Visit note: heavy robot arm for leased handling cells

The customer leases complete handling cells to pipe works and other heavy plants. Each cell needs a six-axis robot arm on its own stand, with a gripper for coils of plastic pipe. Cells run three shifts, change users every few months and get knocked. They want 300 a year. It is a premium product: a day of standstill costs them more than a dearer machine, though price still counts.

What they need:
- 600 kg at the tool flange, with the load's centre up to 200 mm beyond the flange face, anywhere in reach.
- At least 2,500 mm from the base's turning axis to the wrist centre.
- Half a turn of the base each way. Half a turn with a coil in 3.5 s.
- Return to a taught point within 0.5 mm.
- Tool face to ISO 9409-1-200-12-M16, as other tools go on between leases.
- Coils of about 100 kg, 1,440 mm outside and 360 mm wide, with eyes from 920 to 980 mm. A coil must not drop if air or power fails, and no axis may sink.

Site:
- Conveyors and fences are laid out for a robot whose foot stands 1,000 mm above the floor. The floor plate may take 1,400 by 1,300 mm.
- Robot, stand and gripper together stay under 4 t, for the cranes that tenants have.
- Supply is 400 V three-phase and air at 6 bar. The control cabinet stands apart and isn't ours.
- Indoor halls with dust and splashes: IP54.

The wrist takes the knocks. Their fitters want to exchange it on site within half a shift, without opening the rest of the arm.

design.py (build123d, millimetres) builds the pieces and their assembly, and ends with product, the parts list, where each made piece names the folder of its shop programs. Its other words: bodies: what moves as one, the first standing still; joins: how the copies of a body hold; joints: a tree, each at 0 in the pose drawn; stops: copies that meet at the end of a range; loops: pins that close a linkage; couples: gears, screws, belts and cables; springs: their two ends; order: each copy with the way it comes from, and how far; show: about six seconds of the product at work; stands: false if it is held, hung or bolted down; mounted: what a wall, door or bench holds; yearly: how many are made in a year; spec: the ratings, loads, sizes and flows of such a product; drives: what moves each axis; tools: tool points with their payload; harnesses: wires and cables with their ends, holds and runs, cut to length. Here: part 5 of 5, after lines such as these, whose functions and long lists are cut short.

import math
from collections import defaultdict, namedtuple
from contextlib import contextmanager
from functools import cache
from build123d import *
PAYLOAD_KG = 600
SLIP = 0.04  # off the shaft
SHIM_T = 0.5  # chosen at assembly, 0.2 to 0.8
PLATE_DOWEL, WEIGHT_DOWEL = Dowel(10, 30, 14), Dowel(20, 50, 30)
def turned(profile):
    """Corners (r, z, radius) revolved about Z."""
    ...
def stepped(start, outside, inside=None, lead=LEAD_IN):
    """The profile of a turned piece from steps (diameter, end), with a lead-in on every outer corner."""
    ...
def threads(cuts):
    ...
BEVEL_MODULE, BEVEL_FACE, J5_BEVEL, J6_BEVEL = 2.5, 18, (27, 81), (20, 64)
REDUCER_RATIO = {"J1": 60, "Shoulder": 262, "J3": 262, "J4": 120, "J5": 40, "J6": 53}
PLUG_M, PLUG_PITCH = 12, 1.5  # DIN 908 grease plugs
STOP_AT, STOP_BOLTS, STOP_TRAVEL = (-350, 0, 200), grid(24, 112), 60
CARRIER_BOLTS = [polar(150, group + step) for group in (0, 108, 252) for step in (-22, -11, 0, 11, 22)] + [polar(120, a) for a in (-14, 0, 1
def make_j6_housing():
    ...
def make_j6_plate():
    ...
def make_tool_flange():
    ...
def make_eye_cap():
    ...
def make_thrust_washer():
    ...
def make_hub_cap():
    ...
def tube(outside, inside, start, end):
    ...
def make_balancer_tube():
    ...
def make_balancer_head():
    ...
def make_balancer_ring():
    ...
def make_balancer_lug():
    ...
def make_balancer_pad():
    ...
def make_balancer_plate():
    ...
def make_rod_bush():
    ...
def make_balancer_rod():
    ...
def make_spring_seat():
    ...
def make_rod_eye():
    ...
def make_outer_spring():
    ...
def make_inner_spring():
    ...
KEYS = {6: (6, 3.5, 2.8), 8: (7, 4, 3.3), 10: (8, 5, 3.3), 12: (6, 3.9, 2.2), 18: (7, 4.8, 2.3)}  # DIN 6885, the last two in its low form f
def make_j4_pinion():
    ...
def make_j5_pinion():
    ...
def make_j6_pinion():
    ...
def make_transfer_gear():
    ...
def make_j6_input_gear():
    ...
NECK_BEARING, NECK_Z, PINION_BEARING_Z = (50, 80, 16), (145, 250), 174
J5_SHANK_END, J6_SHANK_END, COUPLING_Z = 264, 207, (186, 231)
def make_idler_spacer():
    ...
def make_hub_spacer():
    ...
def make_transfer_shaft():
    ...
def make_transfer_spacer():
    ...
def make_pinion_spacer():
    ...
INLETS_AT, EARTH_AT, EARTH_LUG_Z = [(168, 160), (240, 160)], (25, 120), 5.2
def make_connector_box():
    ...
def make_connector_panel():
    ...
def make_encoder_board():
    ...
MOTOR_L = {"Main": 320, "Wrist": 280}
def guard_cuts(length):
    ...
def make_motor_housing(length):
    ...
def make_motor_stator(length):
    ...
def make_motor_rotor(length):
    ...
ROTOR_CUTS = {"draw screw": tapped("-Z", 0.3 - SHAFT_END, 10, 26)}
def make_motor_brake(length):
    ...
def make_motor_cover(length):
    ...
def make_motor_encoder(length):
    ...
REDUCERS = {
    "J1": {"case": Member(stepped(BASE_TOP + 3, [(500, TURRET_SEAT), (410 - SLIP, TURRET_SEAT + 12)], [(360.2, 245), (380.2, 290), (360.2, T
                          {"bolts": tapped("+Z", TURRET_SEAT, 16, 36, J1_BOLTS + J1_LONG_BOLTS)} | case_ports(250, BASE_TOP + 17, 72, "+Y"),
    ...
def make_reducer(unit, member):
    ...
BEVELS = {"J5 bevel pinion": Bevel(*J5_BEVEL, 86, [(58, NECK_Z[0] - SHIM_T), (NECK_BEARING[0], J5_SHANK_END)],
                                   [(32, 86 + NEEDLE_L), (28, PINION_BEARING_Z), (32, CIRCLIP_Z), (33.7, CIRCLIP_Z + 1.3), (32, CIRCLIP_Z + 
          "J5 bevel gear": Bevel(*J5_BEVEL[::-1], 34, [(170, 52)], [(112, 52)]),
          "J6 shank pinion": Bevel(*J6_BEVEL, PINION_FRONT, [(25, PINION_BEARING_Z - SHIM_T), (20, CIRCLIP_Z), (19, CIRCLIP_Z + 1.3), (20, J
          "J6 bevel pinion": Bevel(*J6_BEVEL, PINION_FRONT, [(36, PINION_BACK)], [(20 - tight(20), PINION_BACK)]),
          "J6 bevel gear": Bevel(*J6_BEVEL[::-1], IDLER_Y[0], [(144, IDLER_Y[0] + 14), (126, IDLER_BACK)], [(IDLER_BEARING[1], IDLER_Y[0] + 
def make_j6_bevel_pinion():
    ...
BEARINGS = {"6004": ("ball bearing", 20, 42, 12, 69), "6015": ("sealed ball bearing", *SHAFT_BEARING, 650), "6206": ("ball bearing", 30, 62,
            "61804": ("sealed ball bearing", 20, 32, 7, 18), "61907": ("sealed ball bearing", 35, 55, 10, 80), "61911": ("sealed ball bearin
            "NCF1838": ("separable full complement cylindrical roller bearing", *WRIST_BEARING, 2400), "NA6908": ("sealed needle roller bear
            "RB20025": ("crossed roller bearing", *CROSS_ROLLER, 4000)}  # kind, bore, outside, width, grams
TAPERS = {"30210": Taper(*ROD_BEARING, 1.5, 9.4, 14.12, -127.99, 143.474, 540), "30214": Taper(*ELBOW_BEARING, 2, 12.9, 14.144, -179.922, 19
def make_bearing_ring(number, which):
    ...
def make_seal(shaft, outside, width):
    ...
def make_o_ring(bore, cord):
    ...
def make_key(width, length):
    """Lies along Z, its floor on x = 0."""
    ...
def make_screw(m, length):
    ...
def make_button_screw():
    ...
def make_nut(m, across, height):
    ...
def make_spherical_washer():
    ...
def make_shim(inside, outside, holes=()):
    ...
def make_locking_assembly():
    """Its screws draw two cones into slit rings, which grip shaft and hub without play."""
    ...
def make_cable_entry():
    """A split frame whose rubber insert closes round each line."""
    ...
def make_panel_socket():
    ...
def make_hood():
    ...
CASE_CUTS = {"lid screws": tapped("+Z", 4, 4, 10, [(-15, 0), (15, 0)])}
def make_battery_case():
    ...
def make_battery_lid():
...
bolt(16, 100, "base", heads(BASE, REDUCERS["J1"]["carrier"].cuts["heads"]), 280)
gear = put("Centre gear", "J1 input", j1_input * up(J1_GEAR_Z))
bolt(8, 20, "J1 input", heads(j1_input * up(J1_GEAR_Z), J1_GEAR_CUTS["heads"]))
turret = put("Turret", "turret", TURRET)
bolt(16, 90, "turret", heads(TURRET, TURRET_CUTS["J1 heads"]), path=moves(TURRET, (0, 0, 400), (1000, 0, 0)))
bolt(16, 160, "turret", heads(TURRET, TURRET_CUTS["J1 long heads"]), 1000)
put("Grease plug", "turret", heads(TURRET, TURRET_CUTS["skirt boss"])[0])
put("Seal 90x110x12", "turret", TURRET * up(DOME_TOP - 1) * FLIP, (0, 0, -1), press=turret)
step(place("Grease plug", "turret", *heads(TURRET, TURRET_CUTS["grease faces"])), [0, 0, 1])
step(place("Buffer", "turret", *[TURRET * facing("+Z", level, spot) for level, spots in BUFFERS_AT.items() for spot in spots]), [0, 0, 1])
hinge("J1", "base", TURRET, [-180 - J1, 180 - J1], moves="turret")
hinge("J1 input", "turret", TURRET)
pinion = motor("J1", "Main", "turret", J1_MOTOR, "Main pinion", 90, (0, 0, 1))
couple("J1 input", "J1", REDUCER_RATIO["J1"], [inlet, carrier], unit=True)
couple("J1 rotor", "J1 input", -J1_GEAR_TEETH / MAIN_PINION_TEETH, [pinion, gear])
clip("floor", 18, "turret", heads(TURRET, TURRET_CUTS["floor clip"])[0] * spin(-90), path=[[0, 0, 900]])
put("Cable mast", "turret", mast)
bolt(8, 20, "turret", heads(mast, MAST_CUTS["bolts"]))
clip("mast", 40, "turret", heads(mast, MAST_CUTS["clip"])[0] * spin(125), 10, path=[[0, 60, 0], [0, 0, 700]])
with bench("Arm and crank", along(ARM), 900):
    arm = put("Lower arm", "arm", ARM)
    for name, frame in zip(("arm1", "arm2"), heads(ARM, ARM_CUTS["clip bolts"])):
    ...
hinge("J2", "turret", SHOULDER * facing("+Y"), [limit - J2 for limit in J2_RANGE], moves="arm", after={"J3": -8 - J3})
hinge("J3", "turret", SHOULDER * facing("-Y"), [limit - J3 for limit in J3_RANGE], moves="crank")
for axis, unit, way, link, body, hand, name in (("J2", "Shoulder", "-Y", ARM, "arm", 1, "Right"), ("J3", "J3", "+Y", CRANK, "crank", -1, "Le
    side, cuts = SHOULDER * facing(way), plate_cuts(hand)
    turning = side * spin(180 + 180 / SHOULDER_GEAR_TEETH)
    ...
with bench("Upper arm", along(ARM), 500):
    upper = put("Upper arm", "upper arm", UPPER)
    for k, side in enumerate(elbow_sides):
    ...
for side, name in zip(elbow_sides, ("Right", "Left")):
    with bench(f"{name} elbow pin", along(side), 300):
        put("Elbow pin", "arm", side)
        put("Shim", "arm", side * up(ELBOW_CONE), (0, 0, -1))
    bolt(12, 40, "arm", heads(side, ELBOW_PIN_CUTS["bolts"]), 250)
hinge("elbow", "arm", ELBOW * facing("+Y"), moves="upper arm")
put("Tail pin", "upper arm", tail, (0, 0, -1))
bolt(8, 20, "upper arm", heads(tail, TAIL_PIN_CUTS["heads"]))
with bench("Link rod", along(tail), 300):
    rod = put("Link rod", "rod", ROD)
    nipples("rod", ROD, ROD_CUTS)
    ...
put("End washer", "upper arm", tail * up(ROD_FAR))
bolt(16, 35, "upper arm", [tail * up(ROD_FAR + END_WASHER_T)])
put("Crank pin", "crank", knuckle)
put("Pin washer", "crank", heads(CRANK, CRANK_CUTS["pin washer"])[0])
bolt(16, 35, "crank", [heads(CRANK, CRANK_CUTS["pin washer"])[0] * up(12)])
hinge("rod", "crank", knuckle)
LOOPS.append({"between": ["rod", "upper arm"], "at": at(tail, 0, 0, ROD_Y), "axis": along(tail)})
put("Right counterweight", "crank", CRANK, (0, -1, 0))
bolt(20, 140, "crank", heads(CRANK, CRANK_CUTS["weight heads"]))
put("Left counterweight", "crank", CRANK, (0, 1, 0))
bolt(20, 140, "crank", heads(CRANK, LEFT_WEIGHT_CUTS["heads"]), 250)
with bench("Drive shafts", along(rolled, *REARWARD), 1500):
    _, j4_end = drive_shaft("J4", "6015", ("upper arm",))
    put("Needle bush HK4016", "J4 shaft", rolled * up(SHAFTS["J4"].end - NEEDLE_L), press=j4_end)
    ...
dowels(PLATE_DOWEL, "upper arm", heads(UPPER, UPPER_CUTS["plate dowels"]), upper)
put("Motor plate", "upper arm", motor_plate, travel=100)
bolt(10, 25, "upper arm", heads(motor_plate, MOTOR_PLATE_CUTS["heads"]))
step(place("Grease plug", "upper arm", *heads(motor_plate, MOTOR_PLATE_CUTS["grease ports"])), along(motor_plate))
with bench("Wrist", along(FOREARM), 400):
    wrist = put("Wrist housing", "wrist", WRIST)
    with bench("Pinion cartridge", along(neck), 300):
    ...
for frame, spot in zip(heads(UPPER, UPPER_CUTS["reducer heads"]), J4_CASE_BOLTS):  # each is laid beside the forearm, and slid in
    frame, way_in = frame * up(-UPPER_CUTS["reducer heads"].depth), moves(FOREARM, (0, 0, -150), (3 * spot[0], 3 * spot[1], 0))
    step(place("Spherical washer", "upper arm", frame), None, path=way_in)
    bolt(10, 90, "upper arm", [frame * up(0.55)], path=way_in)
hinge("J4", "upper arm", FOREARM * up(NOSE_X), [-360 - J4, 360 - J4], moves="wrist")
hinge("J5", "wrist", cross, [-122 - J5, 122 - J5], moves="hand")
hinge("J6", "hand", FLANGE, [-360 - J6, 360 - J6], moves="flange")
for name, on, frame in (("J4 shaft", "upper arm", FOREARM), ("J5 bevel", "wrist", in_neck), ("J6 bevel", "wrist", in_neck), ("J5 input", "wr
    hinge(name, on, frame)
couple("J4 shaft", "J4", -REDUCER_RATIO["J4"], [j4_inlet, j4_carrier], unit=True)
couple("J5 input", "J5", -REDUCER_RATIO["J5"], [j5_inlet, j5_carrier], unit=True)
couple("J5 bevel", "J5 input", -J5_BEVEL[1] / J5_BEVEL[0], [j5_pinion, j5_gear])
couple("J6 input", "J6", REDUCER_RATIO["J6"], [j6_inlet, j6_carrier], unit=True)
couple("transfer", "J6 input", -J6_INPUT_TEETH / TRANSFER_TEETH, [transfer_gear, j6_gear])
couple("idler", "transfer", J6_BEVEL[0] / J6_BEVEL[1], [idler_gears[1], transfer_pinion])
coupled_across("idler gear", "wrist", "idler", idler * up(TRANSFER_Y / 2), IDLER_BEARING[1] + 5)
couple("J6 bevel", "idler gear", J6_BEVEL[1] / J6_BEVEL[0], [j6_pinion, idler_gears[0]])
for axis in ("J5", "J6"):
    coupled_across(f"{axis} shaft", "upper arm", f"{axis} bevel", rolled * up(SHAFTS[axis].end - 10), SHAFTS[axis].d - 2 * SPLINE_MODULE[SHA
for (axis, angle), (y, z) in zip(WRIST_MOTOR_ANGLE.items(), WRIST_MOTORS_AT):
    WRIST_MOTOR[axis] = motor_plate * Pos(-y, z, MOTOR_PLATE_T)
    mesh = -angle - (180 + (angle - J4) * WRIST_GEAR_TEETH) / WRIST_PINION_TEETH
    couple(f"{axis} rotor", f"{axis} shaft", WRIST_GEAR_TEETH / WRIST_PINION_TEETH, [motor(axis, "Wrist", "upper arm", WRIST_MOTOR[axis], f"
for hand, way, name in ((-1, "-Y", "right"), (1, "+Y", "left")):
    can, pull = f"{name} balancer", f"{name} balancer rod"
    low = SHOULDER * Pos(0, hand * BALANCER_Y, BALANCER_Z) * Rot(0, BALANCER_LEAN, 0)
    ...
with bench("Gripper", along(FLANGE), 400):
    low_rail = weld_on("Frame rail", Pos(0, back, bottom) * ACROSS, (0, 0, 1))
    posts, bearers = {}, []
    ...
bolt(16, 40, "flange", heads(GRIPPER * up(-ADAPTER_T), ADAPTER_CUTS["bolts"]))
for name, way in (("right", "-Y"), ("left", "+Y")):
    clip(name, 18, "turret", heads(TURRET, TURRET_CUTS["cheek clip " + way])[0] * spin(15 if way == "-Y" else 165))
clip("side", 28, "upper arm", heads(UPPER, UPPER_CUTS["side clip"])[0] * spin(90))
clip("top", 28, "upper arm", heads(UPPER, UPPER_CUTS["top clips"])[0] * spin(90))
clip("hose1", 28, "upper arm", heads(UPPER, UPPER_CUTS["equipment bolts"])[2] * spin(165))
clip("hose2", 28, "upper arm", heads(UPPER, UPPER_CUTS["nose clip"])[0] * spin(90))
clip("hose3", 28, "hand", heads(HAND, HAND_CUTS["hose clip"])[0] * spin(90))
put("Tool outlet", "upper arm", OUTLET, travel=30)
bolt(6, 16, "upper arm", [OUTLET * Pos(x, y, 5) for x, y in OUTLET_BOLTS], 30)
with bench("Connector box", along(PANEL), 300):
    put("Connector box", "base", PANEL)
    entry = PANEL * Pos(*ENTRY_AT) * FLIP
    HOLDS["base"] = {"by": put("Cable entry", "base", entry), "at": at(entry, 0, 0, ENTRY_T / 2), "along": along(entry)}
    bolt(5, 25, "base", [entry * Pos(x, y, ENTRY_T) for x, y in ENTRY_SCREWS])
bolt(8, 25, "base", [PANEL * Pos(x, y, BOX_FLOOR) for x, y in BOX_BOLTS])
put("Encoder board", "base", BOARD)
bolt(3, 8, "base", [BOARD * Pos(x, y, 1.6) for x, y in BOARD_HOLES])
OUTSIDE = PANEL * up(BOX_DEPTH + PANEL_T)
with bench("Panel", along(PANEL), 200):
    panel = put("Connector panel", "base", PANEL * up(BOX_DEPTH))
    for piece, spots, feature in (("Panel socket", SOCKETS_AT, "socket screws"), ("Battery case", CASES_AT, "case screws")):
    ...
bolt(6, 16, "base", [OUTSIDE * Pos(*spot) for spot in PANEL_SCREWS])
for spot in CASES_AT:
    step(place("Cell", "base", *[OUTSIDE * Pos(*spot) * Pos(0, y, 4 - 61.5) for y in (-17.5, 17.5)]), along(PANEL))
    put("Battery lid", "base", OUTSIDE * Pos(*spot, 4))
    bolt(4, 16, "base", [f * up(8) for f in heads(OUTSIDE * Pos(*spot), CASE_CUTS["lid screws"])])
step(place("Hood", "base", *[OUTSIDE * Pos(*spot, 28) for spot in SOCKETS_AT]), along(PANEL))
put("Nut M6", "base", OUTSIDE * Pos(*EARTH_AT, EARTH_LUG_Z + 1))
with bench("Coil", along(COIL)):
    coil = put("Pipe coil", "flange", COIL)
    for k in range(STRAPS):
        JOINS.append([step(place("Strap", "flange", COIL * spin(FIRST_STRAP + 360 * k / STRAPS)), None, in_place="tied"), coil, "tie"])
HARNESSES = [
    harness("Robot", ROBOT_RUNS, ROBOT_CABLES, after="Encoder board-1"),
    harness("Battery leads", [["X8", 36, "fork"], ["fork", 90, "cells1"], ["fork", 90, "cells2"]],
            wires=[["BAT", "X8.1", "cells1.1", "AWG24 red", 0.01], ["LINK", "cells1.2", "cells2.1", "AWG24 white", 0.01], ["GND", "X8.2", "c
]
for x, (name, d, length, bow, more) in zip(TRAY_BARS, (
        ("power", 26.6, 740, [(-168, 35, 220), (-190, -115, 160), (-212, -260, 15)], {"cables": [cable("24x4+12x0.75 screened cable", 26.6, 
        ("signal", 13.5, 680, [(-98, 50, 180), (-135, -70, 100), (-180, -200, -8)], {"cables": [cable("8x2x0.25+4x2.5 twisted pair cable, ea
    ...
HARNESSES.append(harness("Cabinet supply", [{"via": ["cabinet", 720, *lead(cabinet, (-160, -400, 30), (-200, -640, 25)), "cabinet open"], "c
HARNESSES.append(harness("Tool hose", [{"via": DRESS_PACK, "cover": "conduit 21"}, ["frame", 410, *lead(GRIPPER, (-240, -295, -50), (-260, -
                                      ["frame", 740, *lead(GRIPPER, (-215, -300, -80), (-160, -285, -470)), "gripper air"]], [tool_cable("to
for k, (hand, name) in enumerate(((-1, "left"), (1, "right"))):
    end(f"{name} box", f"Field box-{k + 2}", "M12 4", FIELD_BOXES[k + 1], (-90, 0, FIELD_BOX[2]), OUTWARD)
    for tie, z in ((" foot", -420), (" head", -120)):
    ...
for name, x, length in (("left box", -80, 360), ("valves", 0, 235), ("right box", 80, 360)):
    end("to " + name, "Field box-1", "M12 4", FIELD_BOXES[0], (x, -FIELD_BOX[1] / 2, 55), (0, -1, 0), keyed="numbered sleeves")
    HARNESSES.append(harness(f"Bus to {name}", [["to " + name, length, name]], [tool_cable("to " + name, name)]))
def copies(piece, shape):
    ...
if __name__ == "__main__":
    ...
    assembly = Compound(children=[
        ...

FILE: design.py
        *copies("Bearing 61817 outer", make_bearing_ring("61817", "outer")),  # Bearing 61817 outer
        *copies("Idler spacer", make_idler_spacer()),  # Idler spacer
        *copies("Hub spacer", make_hub_spacer()),  # Hub spacer

        *copies("Bearing NCF1838 inner", make_bearing_ring("NCF1838", "inner")),  # Bearing NCF1838 inner
        *copies("Bearing NCF1838 outer", make_bearing_ring("NCF1838", "outer")),  # Bearing NCF1838 outer
        *copies("Seal 200x240x15", make_seal(200, 240, 15)),  # Seal 200x240x15
        *copies("J6 housing", make_j6_housing()),  # J6 housing
        *copies("J6 bevel pinion", make_j6_bevel_pinion()),  # J6 bevel pinion
        *copies("Transfer shaft", make_transfer_shaft()),  # Transfer shaft
        *copies("Bearing 6206 inner", make_bearing_ring("6206", "inner")),  # Bearing 6206 inner
        *copies("Bearing 6206 outer", make_bearing_ring("6206", "outer")),  # Bearing 6206 outer
        *copies("Transfer spacer", make_transfer_spacer()),  # Transfer spacer
        *copies("Pinion spacer", make_pinion_spacer()),  # Pinion spacer
        *copies("Shim 20x36", make_shim(20, 36)),  # Shim 20x36
        *copies("Key 6x20", make_key(6, 20)),  # Key 6x20
        *copies("Key 8x14", make_key(8, 14)),  # Key 8x14
        *copies("Washer M4", tube(12, 4.3, 0, 1)),  # Washer M4
        *copies("Button screw", make_button_screw()),  # Button screw
        *copies("Transfer gear", make_transfer_gear()),  # Transfer gear
        *copies("Locking assembly", make_locking_assembly()),  # Locking assembly
        *copies("Hub cap", make_hub_cap()),  # Hub cap
        *copies("Screw M6x30", make_screw(6, 30)),  # Screw M6x30
        *copies("J6 plate", make_j6_plate()),  # J6 plate
        *copies("Screw M12x25", make_screw(12, 25)),  # Screw M12x25
        *copies("J6 reducer case", make_reducer("J6", "case")),  # J6 reducer case
        *copies("J6 reducer carrier", make_reducer("J6", "carrier")),  # J6 reducer carrier
        *copies("J6 reducer input", make_reducer("J6", "input")),  # J6 reducer input
        *copies("O-ring 150x3", make_o_ring(150, 3)),  # O-ring 150x3
        *copies("J6 input gear", make_j6_input_gear()),  # J6 input gear
        *copies("Screw M10x70", make_screw(10, 70)),  # Screw M10x70
        *copies("Tool flange", make_tool_flange()),  # Tool flange
        *copies("Spherical washer", make_spherical_washer()),  # Spherical washer
        *copies("Screw M10x90", make_screw(10, 90)),  # Screw M10x90
        *copies("Wrist motor housing", make_motor_housing(MOTOR_L["Wrist"])),  # Wrist motor housing
        *copies("Wrist motor stator", make_motor_stator(MOTOR_L["Wrist"])),  # Wrist motor stator
        *copies("Wrist motor brake", make_motor_brake(MOTOR_L["Wrist"])),  # Wrist motor brake
        *copies("Wrist motor cover", make_motor_cover(MOTOR_L["Wrist"])),  # Wrist motor cover
        *copies("Wrist motor encoder", make_motor_encoder(MOTOR_L["Wrist"])),  # Wrist motor encoder
        *copies("Wrist motor rotor", make_motor_rotor(MOTOR_L["Wrist"])),  # Wrist motor rotor
        *copies("J4 pinion", make_j4_pinion()),  # J4 pinion
        *copies("J5 pinion", make_j5_pinion()),  # J5 pinion
        *copies("J6 pinion", make_j6_pinion()),  # J6 pinion
        *copies("Balancer tube", make_balancer_tube()),  # Balancer tube
        *copies("Balancer head", make_balancer_head()),  # Balancer head
        *copies("Balancer lug", make_balancer_lug()),  # Balancer lug
        *copies("Balancer pad", make_balancer_pad()),  # Balancer pad
        *copies("Balancer rod", make_balancer_rod()),  # Balancer rod
        *copies("Spring seat", make_spring_seat()),  # Spring seat
        *copies("Stud M20x70", tube(20, 0, -70, 0)),  # Stud M20x70
        *copies("Outer spring", make_outer_spring()),  # Outer spring
        *copies("Inner spring", make_inner_spring()),  # Inner spring
        *copies("Balancer ring", make_balancer_ring()),  # Balancer ring
        *copies("Balancer plate", make_balancer_plate()),  # Balancer plate
        *copies("Rod bush", make_rod_bush()),  # Rod bush
        *copies("Screw M6x16", make_screw(6, 16)),  # Screw M6x16
        *copies("Rod eye", make_rod_eye()),  # Rod eye
        *copies("Bearing NA6908 inner", make_bearing_ring("NA6908", "inner")),  # Bearing NA6908 inner
        *copies("Bearing NA6908 outer", make_bearing_ring("NA6908", "outer")),  # Bearing NA6908 outer
        *copies("Eye cap", make_eye_cap()),  # Eye cap
        *copies("Thrust washer", make_thrust_washer()),  # Thrust washer
        *copies("Dowel 12x30", turned(stepped(0, [(12, 30)]))),  # Dowel 12x30
        *copies("Frame rail", make_frame_rail()),  # Frame rail
        *copies("Frame post", make_frame_post()),  # Frame post
        *copies("Frame tie", make_frame_tie()),  # Frame tie
        *copies("Frame stub", make_frame_stub()),  # Frame stub
        *copies("Frame bridge", make_frame_bridge()),  # Frame bridge
        *copies("Adapter plate", make_adapter_plate()),  # Adapter plate
        *copies("Box plate", make_box_plate()),  # Box plate
        *copies("Low shelf", make_low_shelf()),  # Low shelf
        *copies("Top shelf", make_top_shelf()),  # Top shelf
        *copies("Saddle plate", make_saddle_plate()),  # Saddle plate
        *copies("Field box", make_field_box()),  # Field box
        *copies("Screw M6x100", make_screw(6, 100)),  # Screw M6x100
        *copies("Valve terminal", make_valve_terminal()),  # Valve terminal
        *copies("Guide rail", make_guide_rail()),  # Guide rail
        *copies("Screw M8x30", make_screw(8, 30)),  # Screw M8x30
        *copies("Carriage", make_carriage()),  # Carriage
        *copies("Slide body", make_slide_body()),  # Slide body
        *copies("Slide yoke", make_slide_yoke()),  # Slide yoke
        *copies("Jaw block", make_jaw_block()),  # Jaw block
        *copies("Screw M8x110", make_screw(8, 110)),  # Screw M8x110
        *copies("Screw M8x60", make_screw(8, 60)),  # Screw M8x60
        *copies("Jaw plate", make_jaw_plate()),  # Jaw plate
        *copies("Finger", make_finger()),  # Finger
        *copies("Finger lip", make_finger_lip()),  # Finger lip
        *copies("Screw M10x30", make_screw(10, 30)),  # Screw M10x30
        *copies("Screw M16x40", make_screw(16, 40)),  # Screw M16x40
        *copies("Tool outlet", make_outlet()),  # Tool outlet
        *copies("Connector box", make_connector_box()),  # Connector box
        *copies("Cable entry", make_cable_entry()),  # Cable entry
        *copies("Screw M5x25", make_screw(5, 25)),  # Screw M5x25
        *copies("Encoder board", make_encoder_board()),  # Encoder board
        *copies("Screw M3x8", make_screw(3, 8)),  # Screw M3x8
        *copies("Connector panel", make_connector_panel()),  # Connector panel
        *copies("Panel socket", make_panel_socket()),  # Panel socket
        *copies("Screw M4x8", make_screw(4, 8)),  # Screw M4x8
        *copies("Battery case", make_battery_case()),  # Battery case
        *copies("Air inlet", make_air_inlet()),  # Air inlet
        *copies("Blanking plug", turned(stepped(-18, [(8, 0), (11, 8)], lead=0.4))),  # Blanking plug
        *copies("Nut M16", make_nut(16, 22, 5)),  # Nut M16
        *copies("Nut M6", make_nut(6, 10, 5.2)),  # Nut M6
        *copies("Cell", turned(stepped(0, [(34, 60), (9, 61.5)]))),  # Cell
        *copies("Battery lid", make_battery_lid()),  # Battery lid
        *copies("Screw M4x16", make_screw(4, 16)),  # Screw M4x16
        *copies("Hood", make_hood()),  # Hood
        *copies("Pipe coil", make_pipe_coil()),  # Pipe coil
        *copies("Strap", make_strap()),  # Strap
    ])

# ================================================================ product
YELLOW, DARK, GREY, BLUE, RED = "#eec313 paint", "#3b3d42 paint", "#a3a4a6 paint", "#2f55a6 paint", "#c3202c plastic"
STEEL, BLACKENED = "ground steel", "blackened steel"
MADE = [
    ("ductile iron", DARK, ["Base"]),
    ("ductile iron", YELLOW, ["Turret", "Right shoulder plate", "Left shoulder plate", "Lower arm", "Crank", "Link rod", "Upper arm", "Wrist housing", "J6 housing"]),
    ("cast steel", YELLOW, ["Right counterweight", "Left counterweight"]),
    ("aluminium A356", DARK, ["Connector box"]),
    ("mild steel S235", DARK, ["Connector panel"]),
    ("mild steel S235", YELLOW, ["Cable mast", "Plug guard"]),
    ("structural steel S355", YELLOW, ["Balancer tube", "Balancer head", "Balancer lug", "Balancer pad", "Balancer ring", "Balancer plate", "Rod eye", "Motor plate", "J6 plate", "Wrist cover", "Pin washer", "Hub cap"]),
    ("alloy steel 42CrMo4", YELLOW, ["Elbow pin"]),
    ("alloy steel 42CrMo4", BLACKENED, ["Tail pin", "Crank pin", "Tool flange", "Stop post"]),
    ("alloy steel 42CrMo4", STEEL, ["Balancer pin", "J4 shaft", "J5 shaft", "J6 shaft", "J4 spline end", "J5 spline end", "J6 spline end", "J5 output shaft", "Transfer shaft"]),
    ("hardened shaft steel", "chrome", ["Balancer rod"]),
    ("steel C45", BLACKENED, ["Eye cap", "End washer", "Spring seat", "Stop guide", "Inner presser", "Outer presser", "Jaw block"]),
    ("steel C45", STEEL, ["Cable tube", "Rod spacer", "Cone spacer", "Idler spacer", "Hub spacer", "Transfer spacer", "Pinion spacer", "Neck sleeve", "Neck spacer"]),
    ("aluminium 6061-T6", "aluminium", ["J4 cap"]),
    ("acetal (POM)", "black plastic", ["Cable bush", "Thrust washer"]),
    ("galvanised steel DX51D", "zinc steel", ["Grease disc"]),
    ("phosphor bronze", "bronze", ["Rod bush", "Steady bush"]),
    ("spring steel", BLACKENED, ["Outer spring", "Inner spring"]),
    ("case-hardening steel 16MnCr5", STEEL, ["Main pinion", "J4 pinion", "J5 pinion", "J6 pinion", "J4 gear", "J5 gear", "J6 gear", "Centre gear", "Shoulder gear", "Transfer gear", "J6 input gear"]),
    ("FR4", "green plastic", ["Encoder board"]),
    ("mild steel S235", GREY, ["Pedestal foot", "Pedestal wall", "Pedestal top"]),
    ("mild steel S235", BLUE, [*TUBE_L, "Adapter plate", "Top shelf", "Low shelf", "Box plate", "Jaw plate", "Saddle plate", "Finger", "Finger lip"]),
]
PIECES = {name: {"folder": name.lower().replace(" ", "_"), "material": material, "finish": finish} for material, finish, names in MADE for name in names}


def bought(piece, name, material, finish, grams, **more):
    PIECES[piece] = {"bought": name, "material": material, "finish": finish, "grams": grams} | more


def thread(male, d, pitch, start, end):
    return [{"male": male, "d": d, "pitch": pitch, "from": [0, 0, start], "to": [0, 0, end]}]


for size, rating, brake, grams in (("Main", "6.5 kW, 48 N m at stall, 115 peak, 4000 rpm", 60, (7500, 15500, 11500, 6000)), ("Wrist", "4.5 kW, 24 N m at stall, 76 peak, 3000 rpm", 35, (7200, 11200, 8000, 4000))):
    name = f"AC servo motor 174 square, {rating}, 400 V, with 90 V spring brake of {brake} N m and absolute encoder"
    bought(f"{size} motor housing", name, "aluminium", "#1b1c1f paint", grams[0], threads=threads(guard_cuts(MOTOR_L[size])))
    bought(f"{size} motor stator", name, "electrical steel and copper", "copper", grams[1])
    bought(f"{size} motor rotor", name, "steel and magnets", STEEL, grams[2], threads=threads(ROTOR_CUTS))
    bought(f"{size} motor brake", name, "steel", "zinc steel", grams[3])
    bought(f"{size} motor cover", name, "PBT-GF30", RED, 400)
    bought(f"{size} motor encoder", name, "PBT-GF30", RED, 300)
for unit, kind in (("J1", "hollow, 7000 N m, tilting moment 44000 N m"), ("Shoulder", "9000 N m"), ("J3", "11000 N m"), ("J4", "hollow, 3400 N m"), ("J5", "hollow, 3400 N m"), ("J6", "input shaft in its own bearings, 1750 N m")):
    for member, sizes in REDUCERS[unit].items():
        bought(f"{unit} reducer {member}", f"cycloidal reducer with main bearings and seals, {kind}, {REDUCER_RATIO[unit]} to 1", "hardened steel",
               "#17181a paint" if member == "case" else STEEL, round(1000 * sizes.kg), threads=threads(sizes.cuts))
for (name, gear), kind, grams in zip(BEVELS.items(), ("bevel pinion with hollow splined shank", "bevel ring gear", "bevel pinion with splined shank", "bevel pinion", "welded double bevel gear"), (2000, 2300, 650, 220, 1600)):
    bought(name, f"{kind}, module {BEVEL_MODULE}, {gear.teeth} teeth, case hardened and lapped", "hardened steel", STEEL, grams)
PIECES["J5 bevel pinion"]["threads"] = thread(True, NECK_BEARING[0], 1.5, NECK_Z[1] - 2, J5_SHANK_END)
for number, (kind, bore, outside, width, *_, grams) in (BEARINGS | {n: ("taper roller bearing", *sizes) for n, sizes in TAPERS.items()}).items():
    for which, share in zip(("inner", "outer"), (0.67, 0.33) if number in TAPERS else (0.26, 0.74)):
        bought(f"Bearing {number} {which}", f"{kind} {number}, {bore} x {outside} x {width}", "bearing steel 100Cr6", STEEL, round(grams * share))
bought("Locking assembly", "self-centring double-cone locking assembly (shaft clamp) 85 x 125 x 62, 11 screws M10, 12000 N m", "steel", STEEL, 3100)
bought("Spline coupling", "splined coupling sleeve 20 x 1 x 18, 28 x 45", "hardened steel", STEEL, 125)
bought("Lock nut", "self-locking slotted nut M50x1.5", "steel", BLACKENED, 140, threads=thread(False, NECK_BEARING[0], 1.5, 0, 11))
bought("Circlip 20", "circlip for shaft 20 x 1.2", "spring steel", BLACKENED, 1.3, flexible=True)
bought("Circlip 32", "circlip for bore 32 x 1.2", "spring steel", BLACKENED, 2.2, flexible=True)
bought("Needle bush HK2516", "drawn cup needle bearing HK2516, 25 x 32 x 16", "bearing steel 100Cr6", STEEL, 27)
bought("Needle bush HK4016", "drawn cup needle bearing HK4016, 40 x 47 x 16", "bearing steel 100Cr6", STEEL, 39)
for pin, grams in ((PLATE_DOWEL, 14), (WEIGHT_DOWEL, 103)):
    bought(f"Diamond pin {pin.d}x{pin.length}", f"diamond locating pin, shank {pin.d} m6 x {pin.shank}, head {pin.d - SLIP:g} x {pin.length - pin.shank}", "hardened steel", STEEL, grams)
for name in PLACES:
    kind, _, size = name.partition(" ")
    if kind == "Screw":
        PIECES[name] = {"bought": "ISO4762 " + size, "finish": BLACKENED}
    elif kind == "Dowel":
        PIECES[name] = {"bought": "ISO2338 " + size}
    elif kind == "O-ring":
        PIECES[name] = {"bought": "ORING " + size, "material": "rubber NBR", "finish": "black rubber"}
    elif kind == "Seal":
        inside, outside, width = map(int, size.split("x"))
        bought(name, f"rotary shaft seal {size}, type A, nbr", "rubber", "black rubber", round(0.0011 * width * (outside ** 2 - inside ** 2)))  # with its steel case and spring
    elif kind == "Key":
        width, length = map(int, size.split("x"))
        bought(name, f"parallel key DIN6885 A {width}x{KEYS[width][0]}x{length}", "steel C45", STEEL, round(0.007 * width * KEYS[width][0] * length, 1))
    elif kind == "Shim" and size:
        inside, outside = map(int, size.split("x"))
        bought(name, f"shim ring {size}x{SHIM_T}", "steel", STEEL, round(0.006 * SHIM_T * (outside ** 2 - inside ** 2), 1))
    elif kind == "Clip":
        bought(name, f"P-clip {size} mm, rubber-lined steel, M6", "steel", "zinc steel", int(size))
PIECES |= {"Washer M20": {"bought": "ISO7089 M20"}, "Nut M6": {"bought": "ISO4032 M6"}, "Stud M20x70": {"bought": "ROD M20x70"}, "Button screw": {"bought": "ISO7380 M4x8"}}
bought("Shim", "shim ring DIN988 70 x 90 x 0.5", "steel", STEEL, 10)
bought("Washer M4", "large washer ISO7093 M4, 12 x 1", "steel", "zinc steel", 1)
bought("Spherical washer", "spherical washer DIN6319 C 10.5", "hardened steel", BLACKENED, 5)
bought("Blanking plug", "blanking plug for push-in fitting 8", "PBT-GF30", "black plastic", 2)
bought("Shaft washer", "large washer 10.5 x 40 x 3", "steel", BLACKENED, 27)
bought("Nut M16", "hex lock nut M16x1.5", "brass", "nickel", 7, threads=thread(False, 16, 1.5, 0, 5))
bought("Air inlet", "bulkhead push-in union M16x1.5 for hose 8", "brass", "nickel", 40, threads=thread(True, 16, 1.5, 0, -20))
bought("Grease plug", "screw plug DIN908 M12x1.5 with sealing ring", "steel", BLACKENED, 11, threads=thread(True, PLUG_M, PLUG_PITCH, 0, -9))
bought("Grease nipple", "grease nipple DIN71412 A M6x1", "steel", "zinc steel", 3, threads=thread(True, 6, 1, 0, -4.5))
bought("Buffer", "solid polyurethane stop buffer 80 x 40 on a steel plate with stud M12 x 20, 150 kN, 1.2 kJ", "rubber", "black rubber", 400, threads=thread(True, 12, 1.75, 0, -20))
bought("Cable entry", "split cable entry frame with sealing grommets and strain relief for 14 lines, IP65", "PA6-GF30", "black plastic", 180)
PIECES["Screw M10x100"]["finish"] = YELLOW
for piece, grams in (("Panel socket", 340), ("Hood", 450)):
    bought(piece, "heavy-duty rectangular connector, size 24 B, modular, 690 V, 40 A, latched hood with gland", "aluminium", "#b4b6b4 paint", grams)
for piece, finish, grams in (("Battery case", "#b4b6b4 plastic", 60), ("Battery lid", "black plastic", 15)):
    bought(piece, "panel battery case for 2 D cells, with contacts, leads and lid", "ABS", finish, grams)
bought("Cell", "alkaline cell LR20 (D), 1.5 V", "steel", "nickel", 140)
for piece, grams in (("Cabinet", 6400), ("Cabinet door", 2200)):
    bought(piece, "steel wall cabinet 350 x 350 x 210 with door", "steel", "#b9bab8 paint", grams)
PIECES["Battery case"]["threads"] = threads(CASE_CUTS)
bought("Cable tray", "wire-mesh cable tray 150 x 54, 780 long, with two wall straps", "steel", "zinc steel", 900)
bought("Tool outlet", "surface housing with 4-pin socket, air coupling and conduit gland", "aluminium", "#9a9c9e paint", 450)
bought("Field box", "field I/O box 280 x 160 x 110, 24 V, IP65", "aluminium", "#b9bab8 paint", 2600)
bought("Valve terminal", "valve terminal, six bistable 5/2 solenoid valves with a check valve and a pressure switch in the supply, 24 V", "aluminium", "#55585c paint", 3800)
CYLINDER = "block air cylinder 50 x 100 with floating joint, piloted check valves in both ports, and position sensor"
bought("Slide body", CYLINDER, "aluminium", "aluminium", 3900)
bought("Slide yoke", CYLINDER, "aluminium and steel", "#1b1c1f paint", 800,
       threads=[{"male": True, "d": 16, "pitch": 2} | {end: [-SLIDE_BODY[0] / 2 - ROD_END - x, 0, SLIDE_AXIS] for end, x in (("from", 0), ("to", 22))}])
bought("Guide rail", "profile rail 35, 240 long", "hardened steel", STEEL, 1450)
bought("Carriage", "roller carriage for profile rail 35, static moments 2170 and 1440 N m", "hardened steel", BLACKENED, 1570, threads=threads(CARRIAGE_CUTS))
bought("Strap", "PET strapping band 16 x 0.8", "PET", "#5fa583 plastic", 20, prop=True, flexible=True)
bought("Pipe coil", "coil of PE pipe 63 x 5.8, 90 m", "HDPE", "black plastic", 95000, prop=True)

# At the joint: motor torque x ratio x 0.8, and no more than the reducer's rating.
RATINGS = {"J1": (7000, 17500, 80), "J2": (9000, 22500, 80), "J3": (11000, 22500, 80), "J4": (3400, 8500, 100), "J5": (3400, 8500, 100), "J6": (1750, 4300, 160)}
for drive in DRIVES:
    drive |= dict(zip(("rated", "peak", "speed"), RATINGS.get(drive["joint"], ()))) | {"J5": {"with": "J4"}, "J6": {"with": "J4"}}.get(drive["joint"], {})
for joint in JOINTS:
    if joint["name"] in RATINGS:
        joint["after"] = {axis: 0 for axis in RATINGS if axis != joint["name"]} | joint.get("after", {})

CYCLE = [(0, -40, 28, 0, 28, 0, 0, 1.2), (190, -40, 28, -12, 38, -48, 0, 2.6), (190, 8, 4, -12, 14, -48, 0, 1.2), (190, 8, 4, -12, 14, -48, 1, 0.4), (190, 8, 4, -12, 14, -48, 0, 0.4), (0, 0, 0, 0, 0, 0, 0, 2.6)]

product = {
    "name": "Heavy six-axis robot with parallel link, 600 kg, on a pedestal with a coil gripper",
    "yearly": 300,
    "pieces": PIECES,
    "bodies": dict(BODIES),
    "joins": JOINS,
    "joints": JOINTS,
    "loops": LOOPS,
    "couples": COUPLES,
    "stops": [{"joint": "J1 stop", "at": end, "between": ["Stop post-1", "Stop guide-1"]} for end in (-STOP_TRAVEL, STOP_TRAVEL)],
    "springs": SPRINGS,
    "drives": DRIVES,
    "tools": [{"on": "Tool flange-1", "at": at(FLANGE), "payload_kg": PAYLOAD_KG}],
    "harnesses": HARNESSES,
    "order": STEPS[0],
    "stands": False,
    "mounted": ["Pedestal foot-1"],
    "show": [{"move": dict(zip(RATINGS, angles)) | {jaw: opened * travel for jaw, travel in JAW_TRAVEL.items()}, "seconds": seconds} for *angles, opened, seconds in CYCLE],
    # 2800 kg for the robot; pedestal and cabinet, 570, and gripper, 150, are estimates.
    "spec": {"grams": 3520000, "volts": 400, "ip": 54, "mates": [["Tool flange-1", "PCD 200"]],
             "flows": [{"of": "air", "bar": 6, "in": at(OUTSIDE, *INLETS_AT[0], 20), "out": at(OUTSIDE, *INLETS_AT[0], -18), "bore": 6}]},
}
